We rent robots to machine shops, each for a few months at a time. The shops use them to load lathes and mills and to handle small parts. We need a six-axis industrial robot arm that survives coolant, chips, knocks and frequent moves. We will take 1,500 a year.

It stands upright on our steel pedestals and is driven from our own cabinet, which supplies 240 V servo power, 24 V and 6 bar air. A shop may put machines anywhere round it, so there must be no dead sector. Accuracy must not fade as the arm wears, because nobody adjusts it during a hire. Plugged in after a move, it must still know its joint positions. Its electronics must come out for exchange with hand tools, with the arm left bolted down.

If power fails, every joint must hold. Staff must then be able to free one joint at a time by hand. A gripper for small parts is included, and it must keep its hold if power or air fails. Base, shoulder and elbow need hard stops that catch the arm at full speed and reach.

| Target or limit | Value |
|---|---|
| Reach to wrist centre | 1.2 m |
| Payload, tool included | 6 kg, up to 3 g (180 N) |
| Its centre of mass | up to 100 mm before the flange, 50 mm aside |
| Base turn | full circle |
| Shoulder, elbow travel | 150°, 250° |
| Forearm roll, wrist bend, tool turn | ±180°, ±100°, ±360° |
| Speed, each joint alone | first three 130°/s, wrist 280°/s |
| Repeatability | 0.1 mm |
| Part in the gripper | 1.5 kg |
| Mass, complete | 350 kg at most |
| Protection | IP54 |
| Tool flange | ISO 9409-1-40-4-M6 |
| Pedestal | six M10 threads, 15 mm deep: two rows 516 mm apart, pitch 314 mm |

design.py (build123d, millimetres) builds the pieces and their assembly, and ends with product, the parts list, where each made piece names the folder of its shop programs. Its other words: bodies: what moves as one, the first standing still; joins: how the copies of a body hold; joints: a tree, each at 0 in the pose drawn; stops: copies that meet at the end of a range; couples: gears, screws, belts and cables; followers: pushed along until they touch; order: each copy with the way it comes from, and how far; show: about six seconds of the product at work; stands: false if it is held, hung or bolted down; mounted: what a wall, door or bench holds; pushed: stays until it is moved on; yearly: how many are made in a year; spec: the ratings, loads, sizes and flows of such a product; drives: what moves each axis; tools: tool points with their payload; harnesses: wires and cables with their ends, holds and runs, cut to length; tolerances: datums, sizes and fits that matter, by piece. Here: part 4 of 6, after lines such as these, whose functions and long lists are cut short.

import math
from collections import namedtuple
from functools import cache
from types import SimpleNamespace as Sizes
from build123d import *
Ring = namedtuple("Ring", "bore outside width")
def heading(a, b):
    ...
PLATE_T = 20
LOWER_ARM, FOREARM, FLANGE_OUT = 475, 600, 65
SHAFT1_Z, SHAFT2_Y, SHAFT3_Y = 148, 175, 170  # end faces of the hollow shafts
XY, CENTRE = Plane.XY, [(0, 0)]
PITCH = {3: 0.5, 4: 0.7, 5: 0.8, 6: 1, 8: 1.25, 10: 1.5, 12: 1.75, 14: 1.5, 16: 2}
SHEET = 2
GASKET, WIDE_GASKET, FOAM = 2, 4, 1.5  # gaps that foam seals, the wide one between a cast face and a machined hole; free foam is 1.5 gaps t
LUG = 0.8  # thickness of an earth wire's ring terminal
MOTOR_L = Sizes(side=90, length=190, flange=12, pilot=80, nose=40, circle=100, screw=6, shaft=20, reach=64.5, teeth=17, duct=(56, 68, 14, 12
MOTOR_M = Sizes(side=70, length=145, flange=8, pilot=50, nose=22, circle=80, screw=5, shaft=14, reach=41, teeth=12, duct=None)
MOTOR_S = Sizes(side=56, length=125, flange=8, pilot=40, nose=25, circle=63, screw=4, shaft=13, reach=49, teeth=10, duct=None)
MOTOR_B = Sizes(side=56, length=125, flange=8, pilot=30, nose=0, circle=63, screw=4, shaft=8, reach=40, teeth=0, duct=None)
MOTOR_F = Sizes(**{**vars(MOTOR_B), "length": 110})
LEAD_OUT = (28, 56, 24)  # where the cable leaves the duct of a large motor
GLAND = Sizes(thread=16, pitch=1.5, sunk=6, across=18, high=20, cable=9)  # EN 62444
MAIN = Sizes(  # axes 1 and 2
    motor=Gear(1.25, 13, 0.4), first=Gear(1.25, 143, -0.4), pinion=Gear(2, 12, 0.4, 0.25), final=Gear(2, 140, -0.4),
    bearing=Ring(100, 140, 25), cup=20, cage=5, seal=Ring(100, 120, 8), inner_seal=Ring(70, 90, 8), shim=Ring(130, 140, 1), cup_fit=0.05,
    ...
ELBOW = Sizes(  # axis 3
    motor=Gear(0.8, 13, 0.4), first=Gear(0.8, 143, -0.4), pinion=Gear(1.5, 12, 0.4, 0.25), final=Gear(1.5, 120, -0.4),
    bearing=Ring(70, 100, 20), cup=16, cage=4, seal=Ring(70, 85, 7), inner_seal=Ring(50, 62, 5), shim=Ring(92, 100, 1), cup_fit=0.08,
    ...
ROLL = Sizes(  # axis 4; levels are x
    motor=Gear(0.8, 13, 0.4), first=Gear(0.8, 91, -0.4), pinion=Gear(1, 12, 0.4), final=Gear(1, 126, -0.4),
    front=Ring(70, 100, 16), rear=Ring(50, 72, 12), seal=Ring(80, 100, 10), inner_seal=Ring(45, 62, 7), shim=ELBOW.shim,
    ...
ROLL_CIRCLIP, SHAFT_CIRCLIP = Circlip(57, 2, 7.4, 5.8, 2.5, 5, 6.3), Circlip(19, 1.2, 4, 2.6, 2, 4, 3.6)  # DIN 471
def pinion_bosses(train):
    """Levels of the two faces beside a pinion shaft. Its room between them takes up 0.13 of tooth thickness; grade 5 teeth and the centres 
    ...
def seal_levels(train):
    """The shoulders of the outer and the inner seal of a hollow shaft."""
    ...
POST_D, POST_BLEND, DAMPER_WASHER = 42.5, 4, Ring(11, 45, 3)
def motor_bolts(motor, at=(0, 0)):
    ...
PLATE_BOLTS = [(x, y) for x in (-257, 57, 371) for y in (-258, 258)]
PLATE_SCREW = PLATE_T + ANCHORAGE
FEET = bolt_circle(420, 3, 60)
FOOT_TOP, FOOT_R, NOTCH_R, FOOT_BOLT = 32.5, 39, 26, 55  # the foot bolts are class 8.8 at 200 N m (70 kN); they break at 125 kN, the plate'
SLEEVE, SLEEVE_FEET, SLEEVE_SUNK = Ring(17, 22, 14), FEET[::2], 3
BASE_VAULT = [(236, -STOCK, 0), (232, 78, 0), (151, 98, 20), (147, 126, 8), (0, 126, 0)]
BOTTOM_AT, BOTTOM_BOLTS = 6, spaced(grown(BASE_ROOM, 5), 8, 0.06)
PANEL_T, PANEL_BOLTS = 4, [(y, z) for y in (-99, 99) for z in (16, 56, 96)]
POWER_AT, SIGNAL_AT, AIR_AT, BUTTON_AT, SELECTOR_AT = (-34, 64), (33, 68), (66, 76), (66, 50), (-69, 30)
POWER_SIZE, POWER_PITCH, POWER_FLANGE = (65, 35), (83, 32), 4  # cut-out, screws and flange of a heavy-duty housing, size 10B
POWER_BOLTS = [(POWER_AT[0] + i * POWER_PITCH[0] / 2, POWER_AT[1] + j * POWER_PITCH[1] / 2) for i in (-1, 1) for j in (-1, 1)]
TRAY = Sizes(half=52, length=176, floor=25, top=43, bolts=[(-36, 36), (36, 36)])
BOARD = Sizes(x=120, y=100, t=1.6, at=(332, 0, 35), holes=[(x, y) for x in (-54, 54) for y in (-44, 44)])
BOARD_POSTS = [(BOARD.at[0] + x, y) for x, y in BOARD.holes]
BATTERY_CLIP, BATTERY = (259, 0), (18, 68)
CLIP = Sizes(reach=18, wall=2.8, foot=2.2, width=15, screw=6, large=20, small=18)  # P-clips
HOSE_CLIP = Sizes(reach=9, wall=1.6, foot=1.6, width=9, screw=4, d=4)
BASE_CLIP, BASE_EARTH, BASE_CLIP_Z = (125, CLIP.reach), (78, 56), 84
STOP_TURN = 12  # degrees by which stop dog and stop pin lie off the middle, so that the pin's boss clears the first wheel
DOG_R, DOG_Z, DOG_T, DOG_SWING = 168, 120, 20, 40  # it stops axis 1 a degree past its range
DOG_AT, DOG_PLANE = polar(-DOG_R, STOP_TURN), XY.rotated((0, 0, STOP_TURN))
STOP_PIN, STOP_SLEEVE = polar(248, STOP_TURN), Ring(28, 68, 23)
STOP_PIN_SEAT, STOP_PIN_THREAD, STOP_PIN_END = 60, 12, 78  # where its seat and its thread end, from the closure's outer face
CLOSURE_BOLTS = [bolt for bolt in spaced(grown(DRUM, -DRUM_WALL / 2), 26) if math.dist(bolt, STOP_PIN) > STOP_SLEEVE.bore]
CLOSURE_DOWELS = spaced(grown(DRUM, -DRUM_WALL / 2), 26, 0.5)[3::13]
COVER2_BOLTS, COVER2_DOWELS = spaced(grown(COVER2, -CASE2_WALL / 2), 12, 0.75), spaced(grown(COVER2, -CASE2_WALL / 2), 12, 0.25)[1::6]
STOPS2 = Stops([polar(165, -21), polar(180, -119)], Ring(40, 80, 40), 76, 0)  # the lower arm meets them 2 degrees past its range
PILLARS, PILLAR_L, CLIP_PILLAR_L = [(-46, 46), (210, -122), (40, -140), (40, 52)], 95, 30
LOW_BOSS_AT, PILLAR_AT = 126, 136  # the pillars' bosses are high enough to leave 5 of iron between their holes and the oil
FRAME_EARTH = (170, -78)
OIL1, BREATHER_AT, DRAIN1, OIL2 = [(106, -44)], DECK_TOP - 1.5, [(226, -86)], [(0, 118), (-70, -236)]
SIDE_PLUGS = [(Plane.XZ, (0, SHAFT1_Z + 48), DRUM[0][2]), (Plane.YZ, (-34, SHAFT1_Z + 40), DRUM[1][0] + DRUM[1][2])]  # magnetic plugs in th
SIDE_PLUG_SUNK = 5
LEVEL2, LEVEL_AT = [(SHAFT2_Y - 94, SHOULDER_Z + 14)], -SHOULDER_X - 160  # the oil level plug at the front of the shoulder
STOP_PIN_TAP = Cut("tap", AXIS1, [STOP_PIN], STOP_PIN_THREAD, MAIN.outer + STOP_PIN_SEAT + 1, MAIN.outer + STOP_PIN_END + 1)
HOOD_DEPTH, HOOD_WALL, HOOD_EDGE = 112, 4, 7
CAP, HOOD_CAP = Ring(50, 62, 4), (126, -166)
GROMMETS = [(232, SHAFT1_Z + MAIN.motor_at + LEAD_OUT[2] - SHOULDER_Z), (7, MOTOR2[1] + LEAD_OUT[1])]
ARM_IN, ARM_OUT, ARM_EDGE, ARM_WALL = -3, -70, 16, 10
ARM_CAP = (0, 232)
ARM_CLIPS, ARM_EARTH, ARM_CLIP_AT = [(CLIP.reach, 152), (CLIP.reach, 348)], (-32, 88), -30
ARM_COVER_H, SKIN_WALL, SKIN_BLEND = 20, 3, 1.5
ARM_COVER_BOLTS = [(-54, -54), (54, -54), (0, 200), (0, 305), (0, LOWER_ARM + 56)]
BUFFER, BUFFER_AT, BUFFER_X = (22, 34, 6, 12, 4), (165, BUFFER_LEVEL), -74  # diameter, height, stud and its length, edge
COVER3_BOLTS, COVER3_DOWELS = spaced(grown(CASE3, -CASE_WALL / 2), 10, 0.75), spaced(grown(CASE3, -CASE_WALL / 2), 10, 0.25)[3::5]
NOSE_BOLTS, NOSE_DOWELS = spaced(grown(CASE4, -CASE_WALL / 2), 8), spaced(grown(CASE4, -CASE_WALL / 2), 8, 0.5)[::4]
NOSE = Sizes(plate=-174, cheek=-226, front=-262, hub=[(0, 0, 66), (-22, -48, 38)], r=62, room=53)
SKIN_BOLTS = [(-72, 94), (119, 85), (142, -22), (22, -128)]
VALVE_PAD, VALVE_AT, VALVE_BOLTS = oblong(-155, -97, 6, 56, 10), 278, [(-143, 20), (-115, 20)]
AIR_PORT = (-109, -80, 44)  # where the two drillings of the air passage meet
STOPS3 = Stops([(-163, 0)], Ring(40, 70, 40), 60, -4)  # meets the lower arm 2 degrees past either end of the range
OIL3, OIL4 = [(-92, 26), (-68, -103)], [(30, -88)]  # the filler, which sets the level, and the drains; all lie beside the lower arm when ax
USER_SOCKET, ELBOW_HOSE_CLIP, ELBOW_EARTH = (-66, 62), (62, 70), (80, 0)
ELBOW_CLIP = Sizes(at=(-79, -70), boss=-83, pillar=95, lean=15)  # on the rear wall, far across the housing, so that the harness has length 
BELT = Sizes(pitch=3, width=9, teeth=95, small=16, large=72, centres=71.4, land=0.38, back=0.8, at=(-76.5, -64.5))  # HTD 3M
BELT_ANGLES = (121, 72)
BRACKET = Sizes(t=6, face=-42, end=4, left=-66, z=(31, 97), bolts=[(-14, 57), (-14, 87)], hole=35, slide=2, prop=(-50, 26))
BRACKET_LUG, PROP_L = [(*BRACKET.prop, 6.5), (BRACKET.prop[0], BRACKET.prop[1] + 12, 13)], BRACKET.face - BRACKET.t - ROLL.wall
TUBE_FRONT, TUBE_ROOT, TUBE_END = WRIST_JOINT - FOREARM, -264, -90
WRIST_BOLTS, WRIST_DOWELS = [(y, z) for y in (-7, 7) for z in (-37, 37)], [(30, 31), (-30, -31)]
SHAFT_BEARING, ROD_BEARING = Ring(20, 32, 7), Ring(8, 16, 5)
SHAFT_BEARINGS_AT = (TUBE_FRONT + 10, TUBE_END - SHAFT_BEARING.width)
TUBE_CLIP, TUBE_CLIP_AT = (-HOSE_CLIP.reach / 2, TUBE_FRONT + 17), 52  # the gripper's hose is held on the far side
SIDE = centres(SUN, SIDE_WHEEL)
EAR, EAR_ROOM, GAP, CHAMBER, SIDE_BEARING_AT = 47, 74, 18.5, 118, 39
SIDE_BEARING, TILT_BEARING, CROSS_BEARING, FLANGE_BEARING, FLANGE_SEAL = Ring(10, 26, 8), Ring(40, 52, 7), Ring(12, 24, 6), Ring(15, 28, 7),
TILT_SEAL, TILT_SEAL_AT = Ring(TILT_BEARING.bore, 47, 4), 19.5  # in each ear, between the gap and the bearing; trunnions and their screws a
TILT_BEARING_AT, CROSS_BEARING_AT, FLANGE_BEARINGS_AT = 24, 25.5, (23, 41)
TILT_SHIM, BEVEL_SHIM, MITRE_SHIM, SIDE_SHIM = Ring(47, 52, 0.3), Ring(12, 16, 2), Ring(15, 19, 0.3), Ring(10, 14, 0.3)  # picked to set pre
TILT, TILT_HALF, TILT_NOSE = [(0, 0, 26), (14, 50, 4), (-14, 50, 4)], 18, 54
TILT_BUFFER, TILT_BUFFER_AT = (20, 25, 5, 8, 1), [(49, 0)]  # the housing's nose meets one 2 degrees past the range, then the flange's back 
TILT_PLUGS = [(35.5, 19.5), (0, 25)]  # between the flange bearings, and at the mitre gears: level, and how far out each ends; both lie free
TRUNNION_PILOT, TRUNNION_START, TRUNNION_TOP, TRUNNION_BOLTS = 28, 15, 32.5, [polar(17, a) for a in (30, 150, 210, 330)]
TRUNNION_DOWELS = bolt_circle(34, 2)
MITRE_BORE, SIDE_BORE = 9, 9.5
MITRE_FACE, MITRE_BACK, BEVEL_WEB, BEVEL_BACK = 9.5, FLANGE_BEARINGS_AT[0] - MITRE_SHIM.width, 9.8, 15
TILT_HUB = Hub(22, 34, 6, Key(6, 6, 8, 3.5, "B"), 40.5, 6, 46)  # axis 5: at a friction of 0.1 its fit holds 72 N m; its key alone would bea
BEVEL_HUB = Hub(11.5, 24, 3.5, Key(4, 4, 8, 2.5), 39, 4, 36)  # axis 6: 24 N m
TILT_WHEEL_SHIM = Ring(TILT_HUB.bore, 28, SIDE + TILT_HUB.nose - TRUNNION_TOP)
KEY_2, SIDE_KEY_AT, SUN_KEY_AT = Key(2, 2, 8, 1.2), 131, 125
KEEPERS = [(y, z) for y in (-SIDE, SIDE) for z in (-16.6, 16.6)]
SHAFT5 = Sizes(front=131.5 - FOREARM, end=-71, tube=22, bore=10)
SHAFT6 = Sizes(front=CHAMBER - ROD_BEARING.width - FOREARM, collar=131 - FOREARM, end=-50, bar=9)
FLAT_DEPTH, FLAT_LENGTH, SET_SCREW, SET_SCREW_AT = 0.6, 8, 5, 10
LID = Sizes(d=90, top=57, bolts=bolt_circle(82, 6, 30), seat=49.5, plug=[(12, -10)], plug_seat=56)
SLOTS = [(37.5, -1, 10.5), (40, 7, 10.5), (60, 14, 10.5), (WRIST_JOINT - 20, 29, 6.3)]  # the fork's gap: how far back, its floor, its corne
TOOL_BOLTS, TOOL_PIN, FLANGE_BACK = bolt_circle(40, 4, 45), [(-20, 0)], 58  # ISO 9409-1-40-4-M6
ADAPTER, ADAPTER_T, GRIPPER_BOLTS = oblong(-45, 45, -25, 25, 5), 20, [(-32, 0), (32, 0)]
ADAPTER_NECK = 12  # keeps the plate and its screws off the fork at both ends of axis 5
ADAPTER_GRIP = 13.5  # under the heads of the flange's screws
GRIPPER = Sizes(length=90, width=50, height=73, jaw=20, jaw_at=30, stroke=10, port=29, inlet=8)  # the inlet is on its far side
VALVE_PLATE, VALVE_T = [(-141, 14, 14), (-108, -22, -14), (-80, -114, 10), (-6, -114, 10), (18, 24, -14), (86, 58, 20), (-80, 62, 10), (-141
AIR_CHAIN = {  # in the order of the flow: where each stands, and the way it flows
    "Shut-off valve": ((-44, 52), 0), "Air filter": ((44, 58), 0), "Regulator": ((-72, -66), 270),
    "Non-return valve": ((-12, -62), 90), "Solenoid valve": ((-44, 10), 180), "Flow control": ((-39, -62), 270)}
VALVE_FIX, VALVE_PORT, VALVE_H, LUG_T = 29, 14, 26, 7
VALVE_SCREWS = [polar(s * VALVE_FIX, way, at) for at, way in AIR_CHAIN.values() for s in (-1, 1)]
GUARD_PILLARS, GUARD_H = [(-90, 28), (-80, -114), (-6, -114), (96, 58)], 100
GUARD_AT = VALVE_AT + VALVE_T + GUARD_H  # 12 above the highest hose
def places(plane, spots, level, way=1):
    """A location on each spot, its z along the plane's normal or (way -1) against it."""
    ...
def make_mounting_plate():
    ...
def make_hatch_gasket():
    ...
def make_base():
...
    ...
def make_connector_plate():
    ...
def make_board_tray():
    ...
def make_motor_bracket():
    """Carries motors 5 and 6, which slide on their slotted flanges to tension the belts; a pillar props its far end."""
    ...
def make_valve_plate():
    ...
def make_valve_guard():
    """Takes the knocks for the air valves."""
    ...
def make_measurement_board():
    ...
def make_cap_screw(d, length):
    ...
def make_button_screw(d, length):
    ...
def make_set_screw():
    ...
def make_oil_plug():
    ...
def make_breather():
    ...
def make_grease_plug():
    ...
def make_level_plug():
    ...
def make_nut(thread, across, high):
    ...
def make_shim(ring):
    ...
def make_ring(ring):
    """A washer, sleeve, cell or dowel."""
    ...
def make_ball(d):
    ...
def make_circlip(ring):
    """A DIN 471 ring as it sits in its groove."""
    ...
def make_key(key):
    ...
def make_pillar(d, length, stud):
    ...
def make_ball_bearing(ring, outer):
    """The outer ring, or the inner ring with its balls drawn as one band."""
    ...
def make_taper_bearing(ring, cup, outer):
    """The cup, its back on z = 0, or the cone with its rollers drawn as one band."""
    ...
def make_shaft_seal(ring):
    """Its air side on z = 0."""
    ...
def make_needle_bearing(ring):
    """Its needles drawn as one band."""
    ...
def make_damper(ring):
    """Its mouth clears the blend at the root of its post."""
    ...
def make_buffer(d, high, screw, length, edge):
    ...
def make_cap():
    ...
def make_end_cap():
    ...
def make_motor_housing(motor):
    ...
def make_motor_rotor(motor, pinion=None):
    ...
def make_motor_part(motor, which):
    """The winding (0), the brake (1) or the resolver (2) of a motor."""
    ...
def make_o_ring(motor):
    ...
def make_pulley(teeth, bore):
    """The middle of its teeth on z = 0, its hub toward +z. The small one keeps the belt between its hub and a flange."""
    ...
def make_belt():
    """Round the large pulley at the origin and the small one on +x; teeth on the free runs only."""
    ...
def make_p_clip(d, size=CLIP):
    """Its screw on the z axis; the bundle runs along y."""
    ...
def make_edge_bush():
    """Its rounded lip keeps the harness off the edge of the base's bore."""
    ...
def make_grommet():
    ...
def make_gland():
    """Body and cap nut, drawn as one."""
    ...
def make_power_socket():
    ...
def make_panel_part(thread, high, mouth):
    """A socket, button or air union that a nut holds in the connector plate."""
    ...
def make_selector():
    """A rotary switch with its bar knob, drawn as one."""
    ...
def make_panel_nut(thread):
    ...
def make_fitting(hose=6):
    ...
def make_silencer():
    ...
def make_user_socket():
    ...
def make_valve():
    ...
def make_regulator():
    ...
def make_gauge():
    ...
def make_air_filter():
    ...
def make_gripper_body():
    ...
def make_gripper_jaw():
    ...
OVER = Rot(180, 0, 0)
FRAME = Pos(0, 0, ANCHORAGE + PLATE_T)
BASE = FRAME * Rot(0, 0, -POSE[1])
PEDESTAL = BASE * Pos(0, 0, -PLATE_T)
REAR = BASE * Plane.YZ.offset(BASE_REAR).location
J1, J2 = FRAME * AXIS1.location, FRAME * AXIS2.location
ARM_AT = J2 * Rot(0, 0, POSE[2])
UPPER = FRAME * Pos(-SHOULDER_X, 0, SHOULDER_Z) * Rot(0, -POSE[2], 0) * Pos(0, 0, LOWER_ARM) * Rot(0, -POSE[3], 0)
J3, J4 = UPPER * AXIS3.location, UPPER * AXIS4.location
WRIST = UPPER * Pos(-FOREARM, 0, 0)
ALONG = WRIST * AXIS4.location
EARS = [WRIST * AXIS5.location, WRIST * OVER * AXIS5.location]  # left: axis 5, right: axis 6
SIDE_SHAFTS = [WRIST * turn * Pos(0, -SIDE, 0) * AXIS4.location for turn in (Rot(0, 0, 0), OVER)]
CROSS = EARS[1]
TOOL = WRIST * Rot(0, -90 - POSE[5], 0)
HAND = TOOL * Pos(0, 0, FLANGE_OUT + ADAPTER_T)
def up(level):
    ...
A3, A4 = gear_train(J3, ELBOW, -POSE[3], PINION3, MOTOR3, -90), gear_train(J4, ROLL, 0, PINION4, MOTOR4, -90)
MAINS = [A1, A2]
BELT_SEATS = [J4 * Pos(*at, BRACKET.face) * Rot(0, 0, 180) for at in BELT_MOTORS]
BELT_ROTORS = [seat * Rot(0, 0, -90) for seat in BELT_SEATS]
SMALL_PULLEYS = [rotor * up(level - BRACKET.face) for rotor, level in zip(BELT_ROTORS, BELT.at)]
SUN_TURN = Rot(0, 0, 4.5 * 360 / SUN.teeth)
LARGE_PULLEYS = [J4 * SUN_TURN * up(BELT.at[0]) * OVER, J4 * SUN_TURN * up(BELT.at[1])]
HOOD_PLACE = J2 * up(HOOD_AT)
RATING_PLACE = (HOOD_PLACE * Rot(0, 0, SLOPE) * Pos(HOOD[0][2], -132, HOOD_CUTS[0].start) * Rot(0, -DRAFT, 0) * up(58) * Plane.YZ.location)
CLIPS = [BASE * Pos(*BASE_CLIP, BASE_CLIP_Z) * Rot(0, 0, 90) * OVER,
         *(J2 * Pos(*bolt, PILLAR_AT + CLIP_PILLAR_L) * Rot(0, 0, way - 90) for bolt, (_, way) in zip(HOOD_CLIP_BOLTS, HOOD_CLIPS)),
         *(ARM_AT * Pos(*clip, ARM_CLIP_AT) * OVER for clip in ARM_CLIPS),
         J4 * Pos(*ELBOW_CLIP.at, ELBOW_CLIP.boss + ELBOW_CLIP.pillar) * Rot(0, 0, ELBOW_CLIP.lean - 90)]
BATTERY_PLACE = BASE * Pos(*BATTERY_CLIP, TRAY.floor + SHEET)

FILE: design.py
CELL_PLACE = BATTERY_PLACE * Pos(-CLIP.reach, BATTERY[1] / 2, BATTERY[0] / 2 + CLIP.wall) * Rot(90, 0, 0)
EARTHS = [BASE * Pos(*BASE_EARTH, BASE_CLIP_Z) * OVER, J2 * Pos(*FRAME_EARTH, LOW_BOSS_AT - 2), ARM_AT * Pos(*ARM_EARTH, ARM_CLIP_AT + 2) * OVER,
          J3 * Pos(*ELBOW_EARTH, ELBOW.motor_at)]
USER_PLACE = J4 * Pos(*USER_SOCKET, ROLL.joint) * OVER
AIR_UNITS = {name: J3 * Pos(*at, VALVE_AT + VALVE_T) * Rot(0, 0, way) for name, (at, way) in AIR_CHAIN.items()}
FITTINGS = [J4 * Pos(*AIR_PORT[1:], ROLL.wall), J3 * Pos(*AIR_PORT[::2], VALVE_AT),
            *(unit * Pos(s * VALVE_PORT, 0, VALVE_H) for unit in AIR_UNITS.values() for s in (-1, 1)),
            HAND * Pos(0, GRIPPER.width / 2, GRIPPER.inlet) * Rot(-90, 0, 0)]
SILENCERS = [HAND * Pos(s * GRIPPER.length / 2, 0, GRIPPER.port) * Rot(0, s * 90, 0) for s in (-1, 1)]
HOSE_CLIPS = [J4 * Pos(*ELBOW_HOSE_CLIP, ROLL.joint) * Rot(0, 0, heading(ELBOW_HOSE_CLIP, (0, 0))) * OVER,
              J4 * Pos(TUBE_CLIP_AT, *TUBE_CLIP) * Rot(0, 90, 0) * Rot(0, 0, -90)]
OIL_PLUGS = [J1 * Pos(*DRAIN1[0], MAIN.outer) * OVER, *(FRAME * places(plane, [spot], wall - SIDE_PLUG_SUNK)[0] for plane, spot, wall in SIDE_PLUGS),
             *(J2 * Pos(*at, MAIN.outer) * OVER for at in OIL2), *(J3 * Pos(*at, ELBOW.outer) * OVER for at in OIL3), J4 * Pos(*OIL4[0], NOSE.plate) * OVER]
GREASE_PLUGS = [*(ear * Pos(*LID.plug[0], LID.top) for ear in EARS), *(TOOL * places(Plane.YZ, [(0, level)], -flank, -1)[0] for level, flank in TILT_PLUGS)]
GLAND_SEAT = Pos(*LEAD_OUT) * Rot(0, 90, 0)
DAMPER_PLACES, POST_ENDS = ([joint * Pos(*at, stops.seat - k * stops.sleeve.width) * OVER for joint, stops in ((J2, STOPS2), (J3, STOPS3)) for at in stops.posts]
                            for k in (0, 1))
FOOT_WASHER, TILT_WASHER, BEVEL_WASHER, MITRE_WASHER = Ring(17, 30, 3), Ring(6.4, 30, 2), Ring(4.3, 15, 1.2), Ring(4.3, 12, 1)
PULLEY_BORES = [SHAFT_BEARING.bore, ROD_BEARING.bore, MOTOR_B.shaft, MOTOR_B.shaft]
SET_SCREWS = [place * Pos(bore / 2 - FLAT_DEPTH + SET_SCREW, 0, SET_SCREW_AT) * Rot(0, 90, 0) for place, bore in zip(LARGE_PULLEYS + SMALL_PULLEYS, PULLEY_BORES)]


def on(part, place, spots=CENTRE, level=0, way=1):
    """Copies of a part on spots at a level of one place, or of each of several."""
    return [each * spot * part for each in (place if isinstance(place, list) else [place]) for spot in places(XY, spots, level, way)]


def keyed(key, place, shaft, level):
    return on(make_key(key), place, [(shaft / 2 - key.sunk, 0)], level)


def taper_pair(train, joints, outer):
    part = make_taper_bearing(train.bearing, train.cup, outer)
    return [copy for joint in joints for back, way in zip(train.backs, (1, -1)) for copy in on(part, joint, CENTRE, back, way)]


def pinion_bearings(train, axes):
    first, last = pinion_bosses(train)
    return [axis.pinion * up(level) for axis in axes for level in (first - train.small.width, last)]


SMALL_BEARINGS = pinion_bearings(ROLL, [A4])

SIDE_BEARINGS = [shaft * up(level) for shaft in SIDE_SHAFTS for level in (SIDE_BEARING_AT, CHAMBER - SIDE_BEARING.width)]
SHAFT_BEARINGS = [J4 * up(level) for level in SHAFT_BEARINGS_AT]
ROD_BEARINGS = [J4 * up(level) for level in (SHAFT6.front, SHAFT5.end - ROD_BEARING.width)] + [EARS[0] * up(TRUNNION_START)]
CROSS_BEARINGS, FLANGE_BEARINGS = [CROSS * up(CROSS_BEARING_AT)], [TOOL * up(level) for level in FLANGE_BEARINGS_AT]
MAIN_SHAFTS, MAIN_PINIONS, MAIN_MOTORS = [a.shaft for a in MAINS], [a.pinion for a in MAINS], [a.motor for a in MAINS]

if __name__ == "__main__":
    assembly = Compound(children=[
        PEDESTAL * make_mounting_plate(),  # Mounting plate-1
        *on(make_button_screw(10, PLATE_SCREW), PEDESTAL, PLATE_BOLTS, PLATE_T),  # Plate screw
        *on(make_ring(SLEEVE), BASE, SLEEVE_FEET, -SLEEVE_SUNK),  # Guide sleeve
        BASE * make_base(),  # Base-1
        BASE * up(BASE_VAULT[-1][1]) * make_edge_bush(),  # Edge bush-1
        *on(make_ring(FOOT_WASHER), BASE, FEET, FOOT_TOP),  # Foot washer
        *on(make_cap_screw(16, FOOT_BOLT), BASE, FEET, FOOT_TOP + FOOT_WASHER.width),  # Foot bolt
        BASE * up(BOTTOM_AT - SHEET) * make_bottom_cover(),  # Bottom cover-1
        *on(make_button_screw(4, 8), BASE, BOTTOM_BOLTS, BOTTOM_AT - SHEET, -1),  # Bottom cover screw
        BASE * Pos(*DOG_AT, DOG_Z + 0.3) * Rot(0, 0, STOP_TURN) * make_stop_dog(),  # Stop dog-1
        BASE * Pos(*DOG_AT, DOG_Z) * make_stop_dog_pin(),  # Stop dog pin-1
        REAR * up(-WIDE_GASKET) * make_hatch_gasket(),  # Hatch gasket-1
        REAR * make_connector_plate(),  # Connector plate-1
        *on(make_cap_screw(5, 10), REAR, PANEL_BOLTS, PANEL_T),  # Connector plate screw
        REAR * Pos(*POWER_AT, PANEL_T) * make_power_socket(),  # Power socket-1
        *on(make_cap_screw(4, 8), REAR, POWER_BOLTS, PANEL_T + POWER_FLANGE),  # Power socket screw
        REAR * Pos(*SIGNAL_AT, PANEL_T) * make_panel_part(20, 18, 15),  # Signal socket-1
        REAR * Pos(*SIGNAL_AT) * OVER * make_panel_nut(20),  # Signal socket nut-1
        REAR * Pos(*AIR_AT, PANEL_T) * make_panel_part(12, 14, 6),  # Air union-1
        REAR * Pos(*AIR_AT) * OVER * make_panel_nut(12),  # Air union nut-1
        REAR * Pos(*BUTTON_AT, PANEL_T) * make_panel_part(16, 12, 11),  # Brake release button-1
        REAR * Pos(*BUTTON_AT) * OVER * make_panel_nut(16),  # Button nut-1
        REAR * Pos(*SELECTOR_AT, PANEL_T) * make_selector(),  # Brake selector-1
        REAR * Pos(*SELECTOR_AT) * OVER * make_panel_nut(12),  # Selector nut-1
        BASE * make_board_tray(),  # Board tray-1
        *on(make_button_screw(4, 6), REAR, TRAY.bolts, -SHEET, -1),  # Tray screw
        *on(make_pillar(3, 8, 6), BASE, BOARD_POSTS, TRAY.floor + SHEET),  # Board standoff
        *on(make_nut(3, 5.5, 2.4), BASE, BOARD_POSTS, TRAY.floor, -1),  # Standoff nut
        BASE * Pos(*BOARD.at) * make_measurement_board(),  # Measurement board-1
        *on(make_button_screw(3, 6), BASE, BOARD_POSTS, BOARD.at[2] + BOARD.t),  # Board screw
        CELL_PLACE * make_ring(Ring(0, *BATTERY)),  # Battery-1
        BATTERY_PLACE * up(-SHEET) * OVER * make_nut(6, 10, 5.2),  # Battery clip nut-1
        *on(make_p_clip(CLIP.large), CLIPS[:2]),  # Large clip
        *on(make_p_clip(CLIP.small), CLIPS[2:] + [BATTERY_PLACE]),  # Small clip
        *on(make_button_screw(6, 10), CLIPS + [BATTERY_PLACE], CENTRE, CLIP.foot),  # Clip screw
        *on(make_pillar(6, CLIP_PILLAR_L, 8), CLIPS[1:3], CENTRE, -CLIP_PILLAR_L),  # Clip pillar
        CLIPS[5] * up(-ELBOW_CLIP.pillar) * make_pillar(6, ELBOW_CLIP.pillar, 8),  # Elbow clip pillar-1
        *on(make_button_screw(5, 8), EARTHS, CENTRE, LUG),  # Earth screw

        FRAME * make_frame(),  # Frame-1
        J1 * make_closure(),  # Closure-1
        *on(make_cap_screw(10, 30), J1, CLOSURE_BOLTS, MAIN.outer, -1),  # Closure screw
        J2 * make_shoulder_cover(),  # Shoulder cover-1
        *on(make_cap_screw(8, 30), J2, COVER2_BOLTS, MAIN.outer, -1),  # Shoulder cover screw
        *(on(make_ring(Ring(0, 6, 16)), J1, CLOSURE_DOWELS, MAIN.joint - 8) + on(make_ring(Ring(0, 6, 16)), J2, COVER2_DOWELS, MAIN.joint - 8)),  # Dowel 6
        *on(make_ring(Ring(0, 6, 16)), MAIN_SHAFTS, MAIN.end_dowel, -8),  # Dowel 6
        *on(make_main_shaft(), MAIN_SHAFTS),  # Main shaft
        *on(make_main_wheel(), MAIN_SHAFTS),  # Main wheel
        *on(make_cap_screw(8, 16), MAIN_SHAFTS, MAIN.wheel_bolts, MAIN.web[0], -1),  # Main wheel screw
        *on(make_cap_screw(10, 40), MAIN_SHAFTS, MAIN.end_bolts, -20, -1),  # Main shaft screw
        *taper_pair(MAIN, [J1, J2], True),  # Main bearing outer
        *taper_pair(MAIN, [J1, J2], False),  # Main bearing inner
        *on(make_shim(MAIN.shim), [J1, J2], CENTRE, MAIN.backs[0] - MAIN.shim.width),  # Main shim
        *on(make_shaft_seal(MAIN.seal), [J1, J2], CENTRE, seal_levels(MAIN)[0]),  # Main seal
        *on(make_shaft_seal(MAIN.inner_seal), [J1, J2], CENTRE, seal_levels(MAIN)[1], -1),  # Main inner seal
        *on(make_main_cable_guide(), MAIN_SHAFTS, CENTRE, GUIDE_SEAT, -1),  # Main cable guide
        *on(make_main_pinion_shaft(), MAIN_PINIONS),  # Main pinion shaft
        *on(make_main_first_wheel(), MAIN_PINIONS),  # Main first wheel
        *keyed(MAIN.key, MAIN_PINIONS, MAIN.hub_bore, pinion_key_at(MAIN)),  # Main key
        *on(make_needle_bearing(MAIN.small), pinion_bearings(MAIN, MAINS)),  # Main needle bearing
        *on(make_backlash_spring(), MAIN_PINIONS, CENTRE, spring_hole(MAIN).end),  # Backlash spring
        *on(make_ball(MAIN.spring.ball), MAIN_PINIONS, CENTRE, ball_level(MAIN)),  # Main thrust ball
        *on(make_ring(MAIN.disc), MAIN_PINIONS, CENTRE, MAIN.tail + MAIN.travel),  # Main thrust disc
        *on(make_motor_housing(MOTOR_L), MAIN_MOTORS),  # Main motor
        *on(make_motor_rotor(MOTOR_L, MAIN.motor), [a.rotor for a in MAINS]),  # Main motor rotor
        *on(make_motor_part(MOTOR_L, 0), MAIN_MOTORS),  # Main motor stator
        *on(make_motor_part(MOTOR_L, 1), MAIN_MOTORS),  # Main motor brake
        *on(make_motor_part(MOTOR_L, 2), MAIN_MOTORS),  # Main motor resolver
        *on(make_o_ring(MOTOR_L), MAIN_MOTORS, CENTRE, -2.55),  # Main motor O-ring
        *on(make_gland(), [motor * GLAND_SEAT for motor in MAIN_MOTORS]),  # Motor gland
        *on(make_cap_screw(6, 25), MAIN_MOTORS, motor_bolts(MOTOR_L), MOTOR_L.flange),  # Main motor screw
        J1 * Pos(*STOP_PIN, MAIN.outer) * make_stop_pin(),  # Stop pin-1
        J1 * Pos(*STOP_PIN, MAIN.outer + STOP_PIN_STEPS[0]) * make_ring(STOP_SLEEVE),  # Stop damper-1
        *on(make_oil_plug(), OIL_PLUGS),  # Oil plug
        J1 * Pos(*OIL1[0], BREATHER_AT) * make_breather(),  # Breather-1
        FRAME * places(Plane.YZ, LEVEL2, LEVEL_AT, -1)[0] * make_level_plug(),  # Level plug-1
        *on(make_damper(STOPS2.sleeve), DAMPER_PLACES[:2]),  # Damper
        DAMPER_PLACES[2] * make_damper(STOPS3.sleeve),  # Elbow damper-1
        *on(make_ring(DAMPER_WASHER), POST_ENDS),  # Damper washer
        *on(make_button_screw(10, 16), POST_ENDS, CENTRE, DAMPER_WASHER.width),  # Damper screw
        *on(make_pillar(6, PILLAR_L, 8), J2, PILLARS, PILLAR_AT),  # Cover pillar
        J2 * up(MAIN.wall) * make_cable_cover_gasket(),  # Cable cover gasket-1
        HOOD_PLACE * Pos(0, FOOT_GASKET_TOP) * Rot(90, 0, 0) * make_foot_gasket(),  # Foot gasket-1
        *on(make_grommet(), HOOD_PLACE, GROMMETS),  # Grommet
        HOOD_PLACE * make_cable_cover(),  # Cable cover-1
        *on(make_button_screw(6, 12), HOOD_PLACE, PILLARS, HOOD_DEPTH),  # Cable cover screw
        *on(make_cap(), [HOOD_PLACE * Pos(*HOOD_CAP, HOOD_DEPTH), ARM_AT * Pos(*ARM_CAP, ARM_IN - 5)]),  # Cap
        RATING_PLACE * make_rating_plate(),  # Rating plate-1

        ARM_AT * make_lower_arm(),  # Lower arm-1
        ARM_AT * up(ARM_OUT) * Rot(0, 180, 0) * make_arm_cover_gasket(),  # Arm cover gasket-1
        ARM_AT * up(ARM_OUT) * Rot(0, 180, 0) * make_arm_cover(),  # Arm cover-1
        *on(make_button_screw(5, 12), ARM_AT, ARM_COVER_BOLTS, ARM_OUT - SKIN_WALL, -1),  # Arm cover screw
        ARM_AT * places(Plane.YZ, [BUFFER_AT], BUFFER_X, -1)[0] * make_buffer(*BUFFER),  # Buffer-1

        UPPER * make_elbow_housing(),  # Elbow housing-1
        J3 * make_elbow_gear_cover(),  # Elbow gear cover-1
        *on(make_cap_screw(6, 25), J3, COVER3_BOLTS, ELBOW.outer, -1),  # Elbow gear cover screw
        *(on(make_ring(Ring(0, 5, 16)), J3, COVER3_DOWELS, ELBOW.joint - 8) + on(make_ring(Ring(0, 5, 16)), J4, NOSE_DOWELS, ROLL.joint - 8)),  # Dowel 5
        *(on(make_ring(Ring(0, 5, 16)), J4, WRIST_DOWELS, TUBE_FRONT - 8) + on(make_ring(Ring(0, 5, 16)), A3.shaft, ELBOW.end_dowel, -8)),  # Dowel 5
        A3.shaft * make_elbow_shaft(),  # Elbow shaft-1
        A3.shaft * make_elbow_wheel(),  # Elbow wheel-1
        *on(make_cap_screw(6, 12), A3.shaft, ELBOW.wheel_bolts, ELBOW.web[0], -1),  # Elbow wheel screw
        *on(make_cap_screw(6, 30), A3.shaft, ELBOW.end_bolts, -15, -1),  # Elbow shaft screw
        *taper_pair(ELBOW, [J3], True),  # Elbow bearing outer
        *taper_pair(ELBOW, [J3], False),  # Elbow bearing inner
        *on(make_shim(ELBOW.shim), [J3 * up(ELBOW.backs[0]), J4 * up(ROLL.front_at)], CENTRE, -ELBOW.shim.width),  # Elbow shim
        J3 * up(seal_levels(ELBOW)[0]) * make_shaft_seal(ELBOW.seal),  # Elbow seal-1
        J3 * up(seal_levels(ELBOW)[1]) * OVER * make_shaft_seal(ELBOW.inner_seal),  # Elbow inner seal-1
        A3.shaft * up(GUIDE_SEAT) * OVER * make_elbow_cable_guide(),  # Elbow cable guide-1
        A3.pinion * make_elbow_pinion_shaft(),  # Elbow pinion shaft-1
        A3.pinion * make_elbow_first_wheel(),  # Elbow first wheel-1
        *keyed(ELBOW.key, A3.pinion, ELBOW.hub_bore, pinion_key_at(ELBOW)),  # Elbow key
        *on(make_needle_bearing(ELBOW.small), pinion_bearings(ELBOW, [A3])),  # Elbow needle bearing
        A3.pinion * up(spring_hole(ELBOW).end) * make_elbow_backlash_spring(),  # Elbow backlash spring-1
        A3.pinion * up(ball_level(ELBOW)) * make_ball(ELBOW.spring.ball),  # Elbow thrust ball-1
        A3.pinion * up(ELBOW.tail + ELBOW.travel) * make_ring(ELBOW.disc),  # Elbow thrust disc-1
        A3.motor * make_motor_housing(MOTOR_M),  # Elbow motor-1
        A3.rotor * make_motor_rotor(MOTOR_M, ELBOW.motor),  # Elbow motor rotor-1
        A3.motor * make_motor_part(MOTOR_M, 0),  # Elbow motor stator-1
        A3.motor * make_motor_part(MOTOR_M, 1),  # Elbow motor brake-1
        A3.motor * make_motor_part(MOTOR_M, 2),  # Elbow motor resolver-1
        A3.motor * up(-2.55) * make_o_ring(MOTOR_M),  # Elbow motor O-ring-1
        *on(make_cap_screw(5, 16), A3.motor, motor_bolts(MOTOR_M), MOTOR_M.flange),  # Elbow motor screw
        J3 * up(ELBOW.wall) * make_elbow_cover_gasket(),  # Elbow cover gasket-1
        J4 * up(ROLL.wall) * make_elbow_seam_gasket(),  # Elbow seam gasket-1
        USER_PLACE * make_user_socket(),  # User socket-1
        J3 * make_elbow_cover(),  # Elbow cover-1
        *on(make_button_screw(5, 12), J3, SKIN_BOLTS, ELBOW.wall + GASKET + SKIN_WALL),  # Elbow cover screw

        J4 * make_nose(),  # Nose-1
        *on(make_cap_screw(6, 25), J4, NOSE_BOLTS, NOSE.plate, -1),  # Nose screw
        J4 * make_forearm(),  # Forearm-1
        J4 * make_front_seal_sleeve(),  # Front seal sleeve-1
        J4 * make_rear_seal_sleeve(),  # Rear seal sleeve-1
        J4 * up(ROLL.front_at) * make_ball_bearing(ROLL.front, True),  # Roll front bearing outer-1
        J4 * up(ROLL.front_at) * make_ball_bearing(ROLL.front, False),  # Roll front bearing inner-1
        J4 * up(ROLL.rear_at) * make_ball_bearing(ROLL.rear, True),  # Roll rear bearing outer-1
        J4 * up(ROLL.rear_at) * make_ball_bearing(ROLL.rear, False),  # Roll rear bearing inner-1
        J4 * up(NOSE.front + 1) * make_shaft_seal(ROLL.seal),  # Roll seal-1
        J4 * up(ROLL.seal_at) * OVER * make_shaft_seal(ROLL.inner_seal),  # Roll inner seal-1
        J4 * make_roll_spacer(),  # Roll spacer-1
        J4 * make_roll_wheel(),  # Roll wheel-1
        *keyed(ROLL.wheel_key, J4, ROLL.seat, sum(ROLL.rim) / 2),  # Roll wheel key
        J4 * up(ROLL.rim[1]) * make_circlip(ROLL_CIRCLIP),  # Roll circlip-1
        A4.pinion * make_roll_pinion_shaft(),  # Roll pinion shaft-1
        A4.pinion * make_roll_first_wheel(),  # Roll first wheel-1
        *keyed(ROLL.key, A4.pinion, ROLL.hub_bore, pinion_key_at(ROLL)),  # Roll key
        *on(make_ball_bearing(ROLL.small, True), SMALL_BEARINGS),  # Roll pinion bearing outer
        *on(make_ball_bearing(ROLL.small, False), SMALL_BEARINGS),  # Roll pinion bearing inner
        A4.motor * make_motor_housing(MOTOR_S),  # Roll motor-1
        A4.rotor * make_motor_rotor(MOTOR_S, ROLL.motor),  # Roll motor rotor-1
        A4.motor * make_motor_part(MOTOR_S, 0),  # Roll motor stator-1
        A4.motor * make_motor_part(MOTOR_S, 1),  # Roll motor brake-1
        A4.motor * make_motor_part(MOTOR_S, 2),  # Roll motor resolver-1
        A4.motor * up(-2.55) * make_o_ring(MOTOR_S),  # Roll motor O-ring-1
        *on(make_cap_screw(4, 16), A4.motor, motor_bolts(MOTOR_S), MOTOR_S.flange),  # Roll motor screw

        UPPER * make_motor_bracket(),  # Motor bracket-1
        *on(make_cap_screw(6, 16), J3, BRACKET.bolts, ELBOW.motor_at + BRACKET.t),  # Bracket screw
        J4 * Pos(*BRACKET.prop, ROLL.wall) * make_pillar(5, PROP_L, 8),  # Bracket pillar-1
        J4 * Pos(*BRACKET.prop, BRACKET.face) * make_cap_screw(5, 12),  # Bracket pillar screw-1
        BELT_SEATS[0] * make_motor_housing(MOTOR_B),  # Wrist motor-1
        BELT_ROTORS[0] * make_motor_rotor(MOTOR_B),  # Wrist motor rotor-1
        BELT_SEATS[0] * make_motor_part(MOTOR_B, 0),  # Wrist motor stator-1
        BELT_SEATS[0] * make_motor_part(MOTOR_B, 1),  # Wrist motor brake-1
        BELT_SEATS[0] * make_motor_part(MOTOR_B, 2),  # Wrist motor resolver-1
        *on(make_cap_screw(4, 12), BELT_SEATS[0], motor_bolts(MOTOR_B), MOTOR_B.flange),  # Wrist motor screw
        BELT_SEATS[1] * make_motor_housing(MOTOR_F),  # Flange motor-1
        BELT_ROTORS[1] * make_motor_rotor(MOTOR_F),  # Flange motor rotor-1
        BELT_SEATS[1] * make_motor_part(MOTOR_F, 0),  # Flange motor stator-1
        BELT_SEATS[1] * make_motor_part(MOTOR_F, 1),  # Flange motor brake-1
        BELT_SEATS[1] * make_motor_part(MOTOR_F, 2),  # Flange motor resolver-1
        *on(make_cap_screw(4, 12), BELT_SEATS[1], motor_bolts(MOTOR_F), MOTOR_F.flange),  # Flange motor screw
        *on(make_pulley(BELT.small, MOTOR_B.shaft), SMALL_PULLEYS),  # Motor pulley
        LARGE_PULLEYS[0] * make_pulley(BELT.large, SHAFT_BEARING.bore),  # Outer pulley-1
        LARGE_PULLEYS[1] * make_pulley(BELT.large, ROD_BEARING.bore),  # Inner pulley-1
        *on(make_set_screw(), SET_SCREWS),  # Set screw
        *on(make_belt(), [J4 * up(level) * Rot(0, 0, angle) for level, angle in zip(BELT.at, BELT_ANGLES)]),  # Belt
        J4 * SUN_TURN * make_outer_drive_shaft(),  # Outer drive shaft-1
        J4 * SUN_TURN * make_inner_drive_shaft(),  # Inner drive shaft-1
        *on(make_ball_bearing(SHAFT_BEARING, True), SHAFT_BEARINGS),  # Shaft bearing outer
        *on(make_ball_bearing(SHAFT_BEARING, False), SHAFT_BEARINGS),  # Shaft bearing inner
        SHAFT_BEARINGS[0] * up(-SHAFT_CIRCLIP.t) * make_circlip(SHAFT_CIRCLIP),  # Shaft circlip-1
        *on(make_ball_bearing(ROD_BEARING, True), ROD_BEARINGS),  # Rod bearing outer
        *on(make_ball_bearing(ROD_BEARING, False), ROD_BEARINGS),  # Rod bearing inner
        ALONG * SUN_TURN * make_centre_gear(),  # Centre gear-1
        *keyed(KEY_2, ALONG * SUN_TURN, ROD_BEARING.bore, SUN_KEY_AT),  # Centre gear key

        WRIST * make_wrist_fork(),  # Wrist fork-1
        *on(make_cap_screw(6, 30), ALONG, WRIST_BOLTS, SLOTS[-1][0], -1),  # Wrist screw
        *on(make_buffer(*TILT_BUFFER), [WRIST, WRIST * OVER], TILT_BUFFER_AT, SLOTS[-2][1]),  # Tilt buffer
        *on(make_side_shaft(), SIDE_SHAFTS),  # Side shaft
        *on(make_shim(SIDE_SHIM), SIDE_SHAFTS, CENTRE, SIDE_BEARING_AT - SIDE_SHIM.width),  # Side shim
        *on(make_ball_bearing(SIDE_BEARING, True), SIDE_BEARINGS),  # Side bearing outer
        *on(make_ball_bearing(SIDE_BEARING, False), SIDE_BEARINGS),  # Side bearing inner
        *on(make_side_spacer(), SIDE_SHAFTS),  # Side spacer
        *on(make_button_screw(5, 8), ALONG, KEEPERS, CHAMBER),  # Keeper screw
        *on(make_side_wheel(), [SIDE_SHAFTS[0] * up(CHAMBER + SIDE_END) * OVER, SIDE_SHAFTS[1]]),  # Side wheel
        *keyed(ROLL.key, SIDE_SHAFTS, SIDE_BORE, SIDE_KEY_AT),  # Side key
        TOOL * make_tilt_housing(),  # Tilt housing-1
        *on(make_ball_bearing(TILT_BEARING, True), EARS, CENTRE, TILT_BEARING_AT),  # Tilt bearing outer
        *on(make_ball_bearing(TILT_BEARING, False), EARS, CENTRE, TILT_BEARING_AT),  # Tilt bearing inner
        *on(make_shim(TILT_SHIM), EARS, CENTRE, TILT_BEARING_AT - TILT_SHIM.width),  # Tilt shim
        *on(make_shaft_seal(TILT_SEAL), EARS, CENTRE, TILT_SEAL_AT),  # Tilt seal
        EARS[0] * make_drive_trunnion(),  # Drive trunnion-1
        EARS[1] * make_hollow_trunnion(),  # Hollow trunnion-1
        *on(make_cap_screw(3, 20), EARS, TRUNNION_BOLTS, TRUNNION_TOP),  # Trunnion screw
        *on(make_ring(Ring(0, 3, 16)), EARS[0], TRUNNION_DOWELS, TILT_HALF - 5),  # Dowel 3
        CROSS * make_cross_shaft(),  # Cross shaft-1
        *on(make_ball_bearing(CROSS_BEARING, True), CROSS_BEARINGS),  # Cross bearing outer
        *on(make_ball_bearing(CROSS_BEARING, False), CROSS_BEARINGS),  # Cross bearing inner
        EARS[0] * up(TRUNNION_TOP) * make_shim(TILT_WHEEL_SHIM),  # Tilt wheel shim-1
        EARS[0] * up(SIDE) * make_tilt_wheel(),  # Tilt wheel-1
        *keyed(TILT_HUB.key, EARS[0], TILT_HUB.bore, TILT_HUB.key_at),  # Tilt wheel key
        EARS[0] * up(SIDE + BEVEL_BACK) * make_ring(TILT_WASHER),  # Tilt wheel washer-1
        EARS[0] * up(SIDE + BEVEL_BACK + TILT_WASHER.width) * make_button_screw(TILT_HUB.screw, 12),  # Tilt wheel screw-1
        CROSS * up(STUB_SHOULDER) * make_shim(BEVEL_SHIM),  # Bevel shim-1
        CROSS * up(SIDE) * make_bevel_wheel(),  # Bevel wheel-1
        *keyed(BEVEL_HUB.key, CROSS, BEVEL_HUB.bore, BEVEL_HUB.key_at),  # Bevel key
        CROSS * up(SIDE + BEVEL_BACK) * make_ring(BEVEL_WASHER),  # Bevel washer-1
        CROSS * up(SIDE + BEVEL_BACK + BEVEL_WASHER.width) * make_button_screw(BEVEL_HUB.screw, 8),  # Bevel screw-1
        *on(make_shim(MITRE_SHIM), [CROSS, TOOL], CENTRE, MITRE_BACK),  # Mitre shim
        *on(make_mitre_gear(), [CROSS, TOOL]),  # Mitre gear
        *on(make_ring(MITRE_WASHER), TOOL, CENTRE, MITRE_FACE, -1),  # Mitre washer
        *on(make_button_screw(4, 8), TOOL, CENTRE, MITRE_FACE - MITRE_WASHER.width, -1),  # Mitre screw
        TOOL * make_tool_flange(),  # Tool flange-1
        TOOL * make_flange_spacer(),  # Flange spacer-1
        *on(make_ball_bearing(FLANGE_BEARING, True), FLANGE_BEARINGS),  # Flange bearing outer
        *on(make_ball_bearing(FLANGE_BEARING, False), FLANGE_BEARINGS),  # Flange bearing inner
        TOOL * up(TILT_NOSE - 0.5) * OVER * make_shaft_seal(FLANGE_SEAL),  # Flange seal-1
        TOOL * up(-21) * make_end_cap(),  # End cap-1
        *on(make_wrist_cover(), EARS),  # Wrist cover
        *on(make_cap_screw(3, 8), EARS, LID.bolts, LID.seat),  # Wrist cover screw
        *on(make_grease_plug(), GREASE_PLUGS),  # Grease plug

        TOOL * up(FLANGE_OUT) * make_gripper_adapter(),  # Gripper adapter-1
        *on(make_ring(Ring(0, 6, 16)), TOOL, TOOL_PIN, FLANGE_BACK + 1),  # Dowel 6
        *on(make_cap_screw(6, 20), TOOL, TOOL_BOLTS, FLANGE_OUT + ADAPTER_GRIP),  # Adapter screw
        HAND * make_gripper_body(),  # Gripper-1
        *on(make_gripper_jaw(), HAND, [(-GRIPPER.jaw_at, 0), (GRIPPER.jaw_at, 0)], GRIPPER.height),  # Gripper jaw
        *on(make_cap_screw(6, 16), TOOL, GRIPPER_BOLTS, FLANGE_OUT + ADAPTER_NECK, -1),  # Gripper screw
        J3 * up(VALVE_AT) * make_valve_plate(),  # Valve plate-1
        *on(make_cap_screw(8, 16), J3, VALVE_BOLTS, VALVE_AT + VALVE_T),  # Valve plate screw
        AIR_UNITS["Shut-off valve"] * make_valve(),  # Shut-off valve-1
        AIR_UNITS["Air filter"] * make_air_filter(),  # Air filter-1
        AIR_UNITS["Regulator"] * make_regulator(),  # Regulator-1
        AIR_UNITS["Regulator"] * up(VALVE_H) * make_gauge(),  # Gauge-1
        AIR_UNITS["Non-return valve"] * make_valve(),  # Non-return valve-1
        AIR_UNITS["Solenoid valve"] * make_valve(),  # Solenoid valve-1
        AIR_UNITS["Flow control"] * make_valve(),  # Flow control-1
        *on(make_cap_screw(4, 12), J3, VALVE_SCREWS, VALVE_AT + VALVE_T + LUG_T),  # Valve screw
        *on(make_pillar(6, GUARD_H, VALVE_T), J3, GUARD_PILLARS, VALVE_AT + VALVE_T),  # Guard pillar
        J3 * up(GUARD_AT) * make_valve_guard(),  # Valve guard-1
        *on(make_button_screw(6, 10), J3, GUARD_PILLARS, GUARD_AT + SHEET),  # Guard screw
        *on(make_fitting(), FITTINGS[:-2]),  # Fitting
        *on(make_fitting(HOSE_CLIP.d), FITTINGS[-2:]),  # Small fitting
        *on(make_silencer(), SILENCERS),  # Silencer
        *on(make_p_clip(HOSE_CLIP.d, HOSE_CLIP), HOSE_CLIPS),  # Hose clip
        *on(make_button_screw(4, 8), HOSE_CLIPS, CENTRE, HOSE_CLIP.foot),  # Hose clip screw
    ])


# ================================================================ the product
def at(place, x=0, y=0, z=0):
    return [round(v, 4) for v in (place * Pos(x, y, z)).position]


def way(place, x=0, y=0, z=1):
    return [round(v, 7) for v in (place * Pos(x, y, z)).position - place.position]


def each(name, count, group=1):
    """The copies of a piece: the first count of them, or a later group of as many."""
    return [f"{name}-{count * (group - 1) + k + 1}" for k in range(count)]


def numbered(number, *names):
    return [f"{name}-{number}" for name in names]


def rings(bearing, number):
    return numbered(number, bearing + " outer", bearing + " inner")


def thread(d, start, end, male=False, pitch=None):
    return {"male": male, "d": d, "pitch": pitch or PITCH[d], "from": list(start), "to": list(end)}


def stud(d, length, pitch=None):
    return [thread(d, (0, 0, 0), (0, 0, -length), True, pitch)]


def unit(name, finish, grams, material="steel", **more):
    return {"bought": name, "finish": finish, "grams": grams, "material": material, **more}


ORANGE, BLACK, ZINC = "#c8401a paint", "blackened steel", "zinc steel"
IRON, LIGHT_ALLOY, GEAR_STEEL, SHAFT_STEEL, MILD_STEEL = "ductile iron", "aluminium A356", "case-hardening steel 16MnCr5", "alloy steel 42CrMo4", "mild steel S235"
PLATE_STEEL = "structural steel S355"
MADE = [
    (IRON, ORANGE, ["Base", "Frame", "Shoulder cover", "Lower arm", "Forearm", "Wrist fork"]), (IRON, "grey paint", ["Closure"]),
    (LIGHT_ALLOY, ORANGE, ["Cable cover", "Elbow housing", "Elbow gear cover", "Nose"]), ("ABS", ORANGE, ["Arm cover", "Elbow cover"]),
    (GEAR_STEEL, "ground steel", ["Main wheel", "Elbow wheel", "Roll wheel", "Main pinion shaft", "Elbow pinion shaft", "Roll pinion shaft", "Main first wheel",
                                  "Elbow first wheel", "Roll first wheel", "Centre gear", "Side wheel", "Side shaft", "Tilt wheel", "Bevel wheel", "Mitre gear",
                                  "Front seal sleeve", "Rear seal sleeve"]),
    (SHAFT_STEEL, "steel", ["Main shaft", "Elbow shaft", "Outer drive shaft", "Inner drive shaft", "Drive trunnion", "Hollow trunnion", "Cross shaft"]),
    (SHAFT_STEEL, BLACK, ["Tilt housing", "Tool flange", "Stop pin", "Stop dog pin"]), (PLATE_STEEL, ORANGE, ["Stop dog"]),
    ("spring steel", "steel", ["Backlash spring", "Elbow backlash spring"]),
    (PLATE_STEEL, "#3a3b40 paint", ["Mounting plate"]), (MILD_STEEL, "steel", ["Roll spacer", "Side spacer", "Flange spacer"]), (PLATE_STEEL, "black paint", ["Valve plate", "Valve guard"]),
    (MILD_STEEL, ZINC, ["Bottom cover", "Connector plate", "Board tray", "Motor bracket"]),
    ("aluminium 6061-T6", ORANGE, ["Wrist cover"]), ("aluminium 6061-T6", "#6e7072 paint", ["Gripper adapter"]), ("aluminium 5052-H32", "aluminium", ["Rating plate"]),
    ("acetal (POM)", "white plastic", ["Main cable guide", "Elbow cable guide"]), ("FR4", "green plastic", ["Measurement board"]),
    ("foam", "black rubber",  # closed cells, adhesive back
     ["Hatch gasket", "Cable cover gasket", "Foot gasket", "Arm cover gasket", "Elbow cover gasket", "Elbow seam gasket"])]
PIECES = {name: {"folder": name.lower().replace(" ", "_"), "material": material, "finish": finish} for material, finish, names in MADE for name in names}
PIECES["Stop pin"]["threads"] = [thread(STOP_PIN_THREAD, (0, 0, STOP_PIN_STEPS[1][-2][1]), (0, 0, STOP_PIN_END), True)]
PIECES["Frame"]["threads"] = [thread(STOP_PIN_THREAD, (*STOP_PIN, SHAFT1_Z + STOP_PIN_TAP.start), (*STOP_PIN, SHAFT1_Z + STOP_PIN_TAP.end))]
for finish, standard in (
        (ZINC, {"Plate screw": f"ISO7380 M10x{PLATE_SCREW}", "Foot bolt": f"ISO4762 M16x{FOOT_BOLT}", "Foot washer": "ISO7089 M16", "Bottom cover screw": "ISO7380 M4x8",
                "Connector plate screw": "ISO4762 M5x10", "Power socket screw": "ISO4762 M4x8", "Tray screw": "ISO7380 M4x6", "Board screw": "ISO7380 M3x6",
                "Clip screw": "ISO7380 M6x10", "Closure screw": "ISO4762 M10x30", "Earth screw": "ISO7380 M5x8",
                "Standoff nut": "ISO4032 M3", "Battery clip nut": "ISO4032 M6"}),
        (ORANGE, {"Shoulder cover screw": "ISO4762 M8x30", "Main motor screw": "ISO4762 M6x25", "Cable cover screw": "ISO7380 M6x12", "Nose screw": "ISO4762 M6x25",
                  "Elbow gear cover screw": "ISO4762 M6x25", "Wrist cover screw": "ISO4762 M3x8"}),
        (BLACK, {"Main wheel screw": "ISO4762 M8x16", "Main shaft screw": "ISO4762 M10x40", "Damper screw": "ISO7380 M10x16", "Arm cover screw": "ISO7380 M5x12",
                 "Elbow wheel screw": "ISO4762 M6x12", "Elbow shaft screw": "ISO4762 M6x30", "Elbow motor screw": "ISO4762 M5x16", "Elbow cover screw": "ISO7380 M5x12",
                 "Roll motor screw": "ISO4762 M4x16", "Bracket screw": "ISO4762 M6x16", "Bracket pillar screw": "ISO4762 M5x12",
                 "Wrist motor screw": "ISO4762 M4x12", "Flange motor screw": "ISO4762 M4x12", "Set screw": "ISO4026 M4x5",
                 "Wrist screw": "ISO4762 M6x30", "Keeper screw": "ISO7380 M5x8", "Trunnion screw": "ISO4762 M3x20", "Bevel screw": "ISO7380 M4x8",
                 "Mitre screw": "ISO7380 M4x8", "Adapter screw": "ISO4762 M6x20", "Gripper screw": "ISO4762 M6x16", "Valve plate screw": "ISO4762 M8x16",
                 "Valve screw": "ISO4762 M4x12", "Hose clip screw": "ISO7380 M4x8", "Tilt wheel screw": "ISO7380 M6x12",
                 "Guard screw": "ISO7380 M6x10"}),
        ("ground steel", {"Dowel 6": "ISO2338 6x16", "Dowel 5": "ISO2338 5x16", "Dowel 3": "ISO2338 3x16"})):
    PIECES.update({name: {"bought": size, "finish": finish} for name, size in standard.items()})

# Bearings: what they are, grams, and for each copy the pieces round its outer ring and inside its inner ring.
BEARINGS = {
    "Main bearing": ("taper roller bearing 32920, 100 x 140 x 25", 1120,
                     [("Closure-1", "Main shaft-1"), ("Frame-1", "Main shaft-1"), ("Shoulder cover-1", "Main shaft-2"), ("Frame-1", "Main shaft-2")]),
    "Elbow bearing": ("taper roller bearing 32914, 70 x 100 x 20", 490, [("Elbow gear cover-1", "Elbow shaft-1"), ("Elbow housing-1", "Elbow shaft-1")]),
    "Roll front bearing": ("ball bearing 61914, 70 x 100 x 16", 350, [("Nose-1", "Forearm-1")]),
    "Roll rear bearing": ("ball bearing 61910, 50 x 72 x 12", 130, [("Elbow housing-1", "Forearm-1")]),
    "Roll pinion bearing": ("ball bearing 61900, 10 x 22 x 6", 10, [("Nose-1", "Roll pinion shaft-1"), ("Elbow housing-1", "Roll pinion shaft-1")]),
    "Shaft bearing": ("sealed ball bearing 61804-2RS, 20 x 32 x 7", 18, [("Forearm-1", "Outer drive shaft-1")] * 2),
    "Rod bearing": ("sealed ball bearing 688-2RS, 8 x 16 x 5", 4,
                    [("Wrist fork-1", "Inner drive shaft-1"), ("Outer drive shaft-1", "Inner drive shaft-1"), ("Drive trunnion-1", "Cross shaft-1")]),
    "Side bearing": ("ball bearing 6000, 10 x 26 x 8", 19, [("Wrist fork-1", "Side shaft-1")] * 2 + [("Wrist fork-1", "Side shaft-2")] * 2),
    "Tilt bearing": ("ball bearing 61808, 40 x 52 x 7", 34, [("Wrist fork-1", "Drive trunnion-1"), ("Wrist fork-1", "Hollow trunnion-1")]),
    "Cross bearing": ("sealed ball bearing 61901-2RS, 12 x 24 x 6", 11, [("Hollow trunnion-1", "Cross shaft-1")]),
    "Flange bearing": ("angular contact ball bearing 71902, 15 x 28 x 7", 16, [("Tilt housing-1", "Tool flange-1")] * 2)}
for name, (sold_as, grams, _) in BEARINGS.items():
    PIECES.update({f"{name} {ring}": unit(sold_as, "ground steel", grams / 2, "bearing steel 100Cr6") for ring in ("outer", "inner")})
NEEDLES = {"Main needle bearing": ("needle roller bearing RNA 4902, 20 x 28 x 13", 22, ["Closure-1", "Frame-1", "Shoulder cover-1", "Frame-1"]),
           "Elbow needle bearing": ("needle roller bearing RNA 4900, 14 x 22 x 13", 17, ["Elbow gear cover-1", "Elbow housing-1"])}
for name, (sold_as, grams, _) in NEEDLES.items():
    PIECES[name] = unit(sold_as, "ground steel", grams, "bearing steel 100Cr6")
for name, ring in (("Main", MAIN.shim), ("Elbow", ELBOW.shim), ("Tilt", TILT_SHIM), ("Tilt wheel", TILT_WHEEL_SHIM), ("Bevel", BEVEL_SHIM),
                   ("Mitre", MITRE_SHIM), ("Side", SIDE_SHIM)):
    PIECES[name + " shim"] = unit("shim ring %d x %d, about %g thick, from a graded set" % ring, "steel", round(0.006 * (ring.outside ** 2 - ring.bore ** 2) * ring.width, 1))
for name, train in (("Main", MAIN), ("Elbow", ELBOW)):
    PIECES[name + " thrust ball"] = unit(f"steel ball DIN 5401, {train.spring.ball} mm", "ground steel", round(0.0041 * train.spring.ball ** 3, 1), "bearing steel 100Cr6")
    PIECES[name + " thrust disc"] = unit("hardened and ground thrust disc %d, about %d thick, from a graded set" % train.disc[1:], "ground steel",
                                         round(0.012 * train.disc.outside ** 2), "bearing steel 100Cr6")
SEALS = {"Main seal": (MAIN.seal, ["Closure-1", "Shoulder cover-1"]), "Main inner seal": (MAIN.inner_seal, ["Frame-1"] * 2),
         "Elbow seal": (ELBOW.seal, ["Elbow gear cover-1"]), "Elbow inner seal": (ELBOW.inner_seal, ["Elbow housing-1"]), "Roll seal": (ROLL.seal, ["Nose-1"]),
         "Roll inner seal": (ROLL.inner_seal, ["Elbow housing-1"]), "Tilt seal": (TILT_SEAL, ["Wrist fork-1"] * 2), "Flange seal": (FLANGE_SEAL, ["Tilt housing-1"])}
for name, (ring, _) in SEALS.items():
    PIECES[name] = unit("rotary shaft seal %d x %d x %d, type A, FKM" % ring, "black rubber", round(ring.bore * ring.width / 14), "rubber FKM")
MOTORS = {"Main": (MOTOR_L, "240 V 1.5 kW, 4.2 N m, 10 N m brake 24 V, pinion shaft", 5600, ORANGE),
          "Elbow": (MOTOR_M, "240 V 0.7 kW, 1.9 N m, 4 N m brake 24 V, pinion shaft", 2800, "black paint"),
          "Roll": (MOTOR_S, "240 V 0.3 kW, 0.7 N m, 1.2 N m brake 24 V, pinion shaft", 1500, "black paint"),
          "Wrist": (MOTOR_B, "240 V 0.2 kW, 0.48 N m, 0.75 N m brake 24 V, flatted shaft, slotted flange", 1500, "black paint"),
          "Flange": (MOTOR_F, "240 V 0.1 kW, 0.2 N m, 0.3 N m brake 24 V, flatted shaft, slotted flange", 1200, "black paint")}
for name, (motor, rating, grams, finish) in MOTORS.items():
    for part, share, look in (("", 0.25, finish), (" rotor", 0.22, "steel"), (" stator", 0.37, "copper"), (" brake", 0.13, BLACK), (" resolver", 0.03, "steel")):
        PIECES[f"{name} motor{part}"] = unit("AC servo motor with resolver, " + rating, look, round(share * grams), "steel" if part else "aluminium")
    if motor.nose:
        PIECES[name + " motor O-ring"] = unit(f"O-ring {motor.pilot - 3} x 1.5, FKM", "black rubber", 1, "rubber FKM")
PIECES["Main motor"]["threads"] = [thread(GLAND.thread, LEAD_OUT, at(GLAND_SEAT, z=-GLAND.sunk - 3), pitch=GLAND.pitch)]
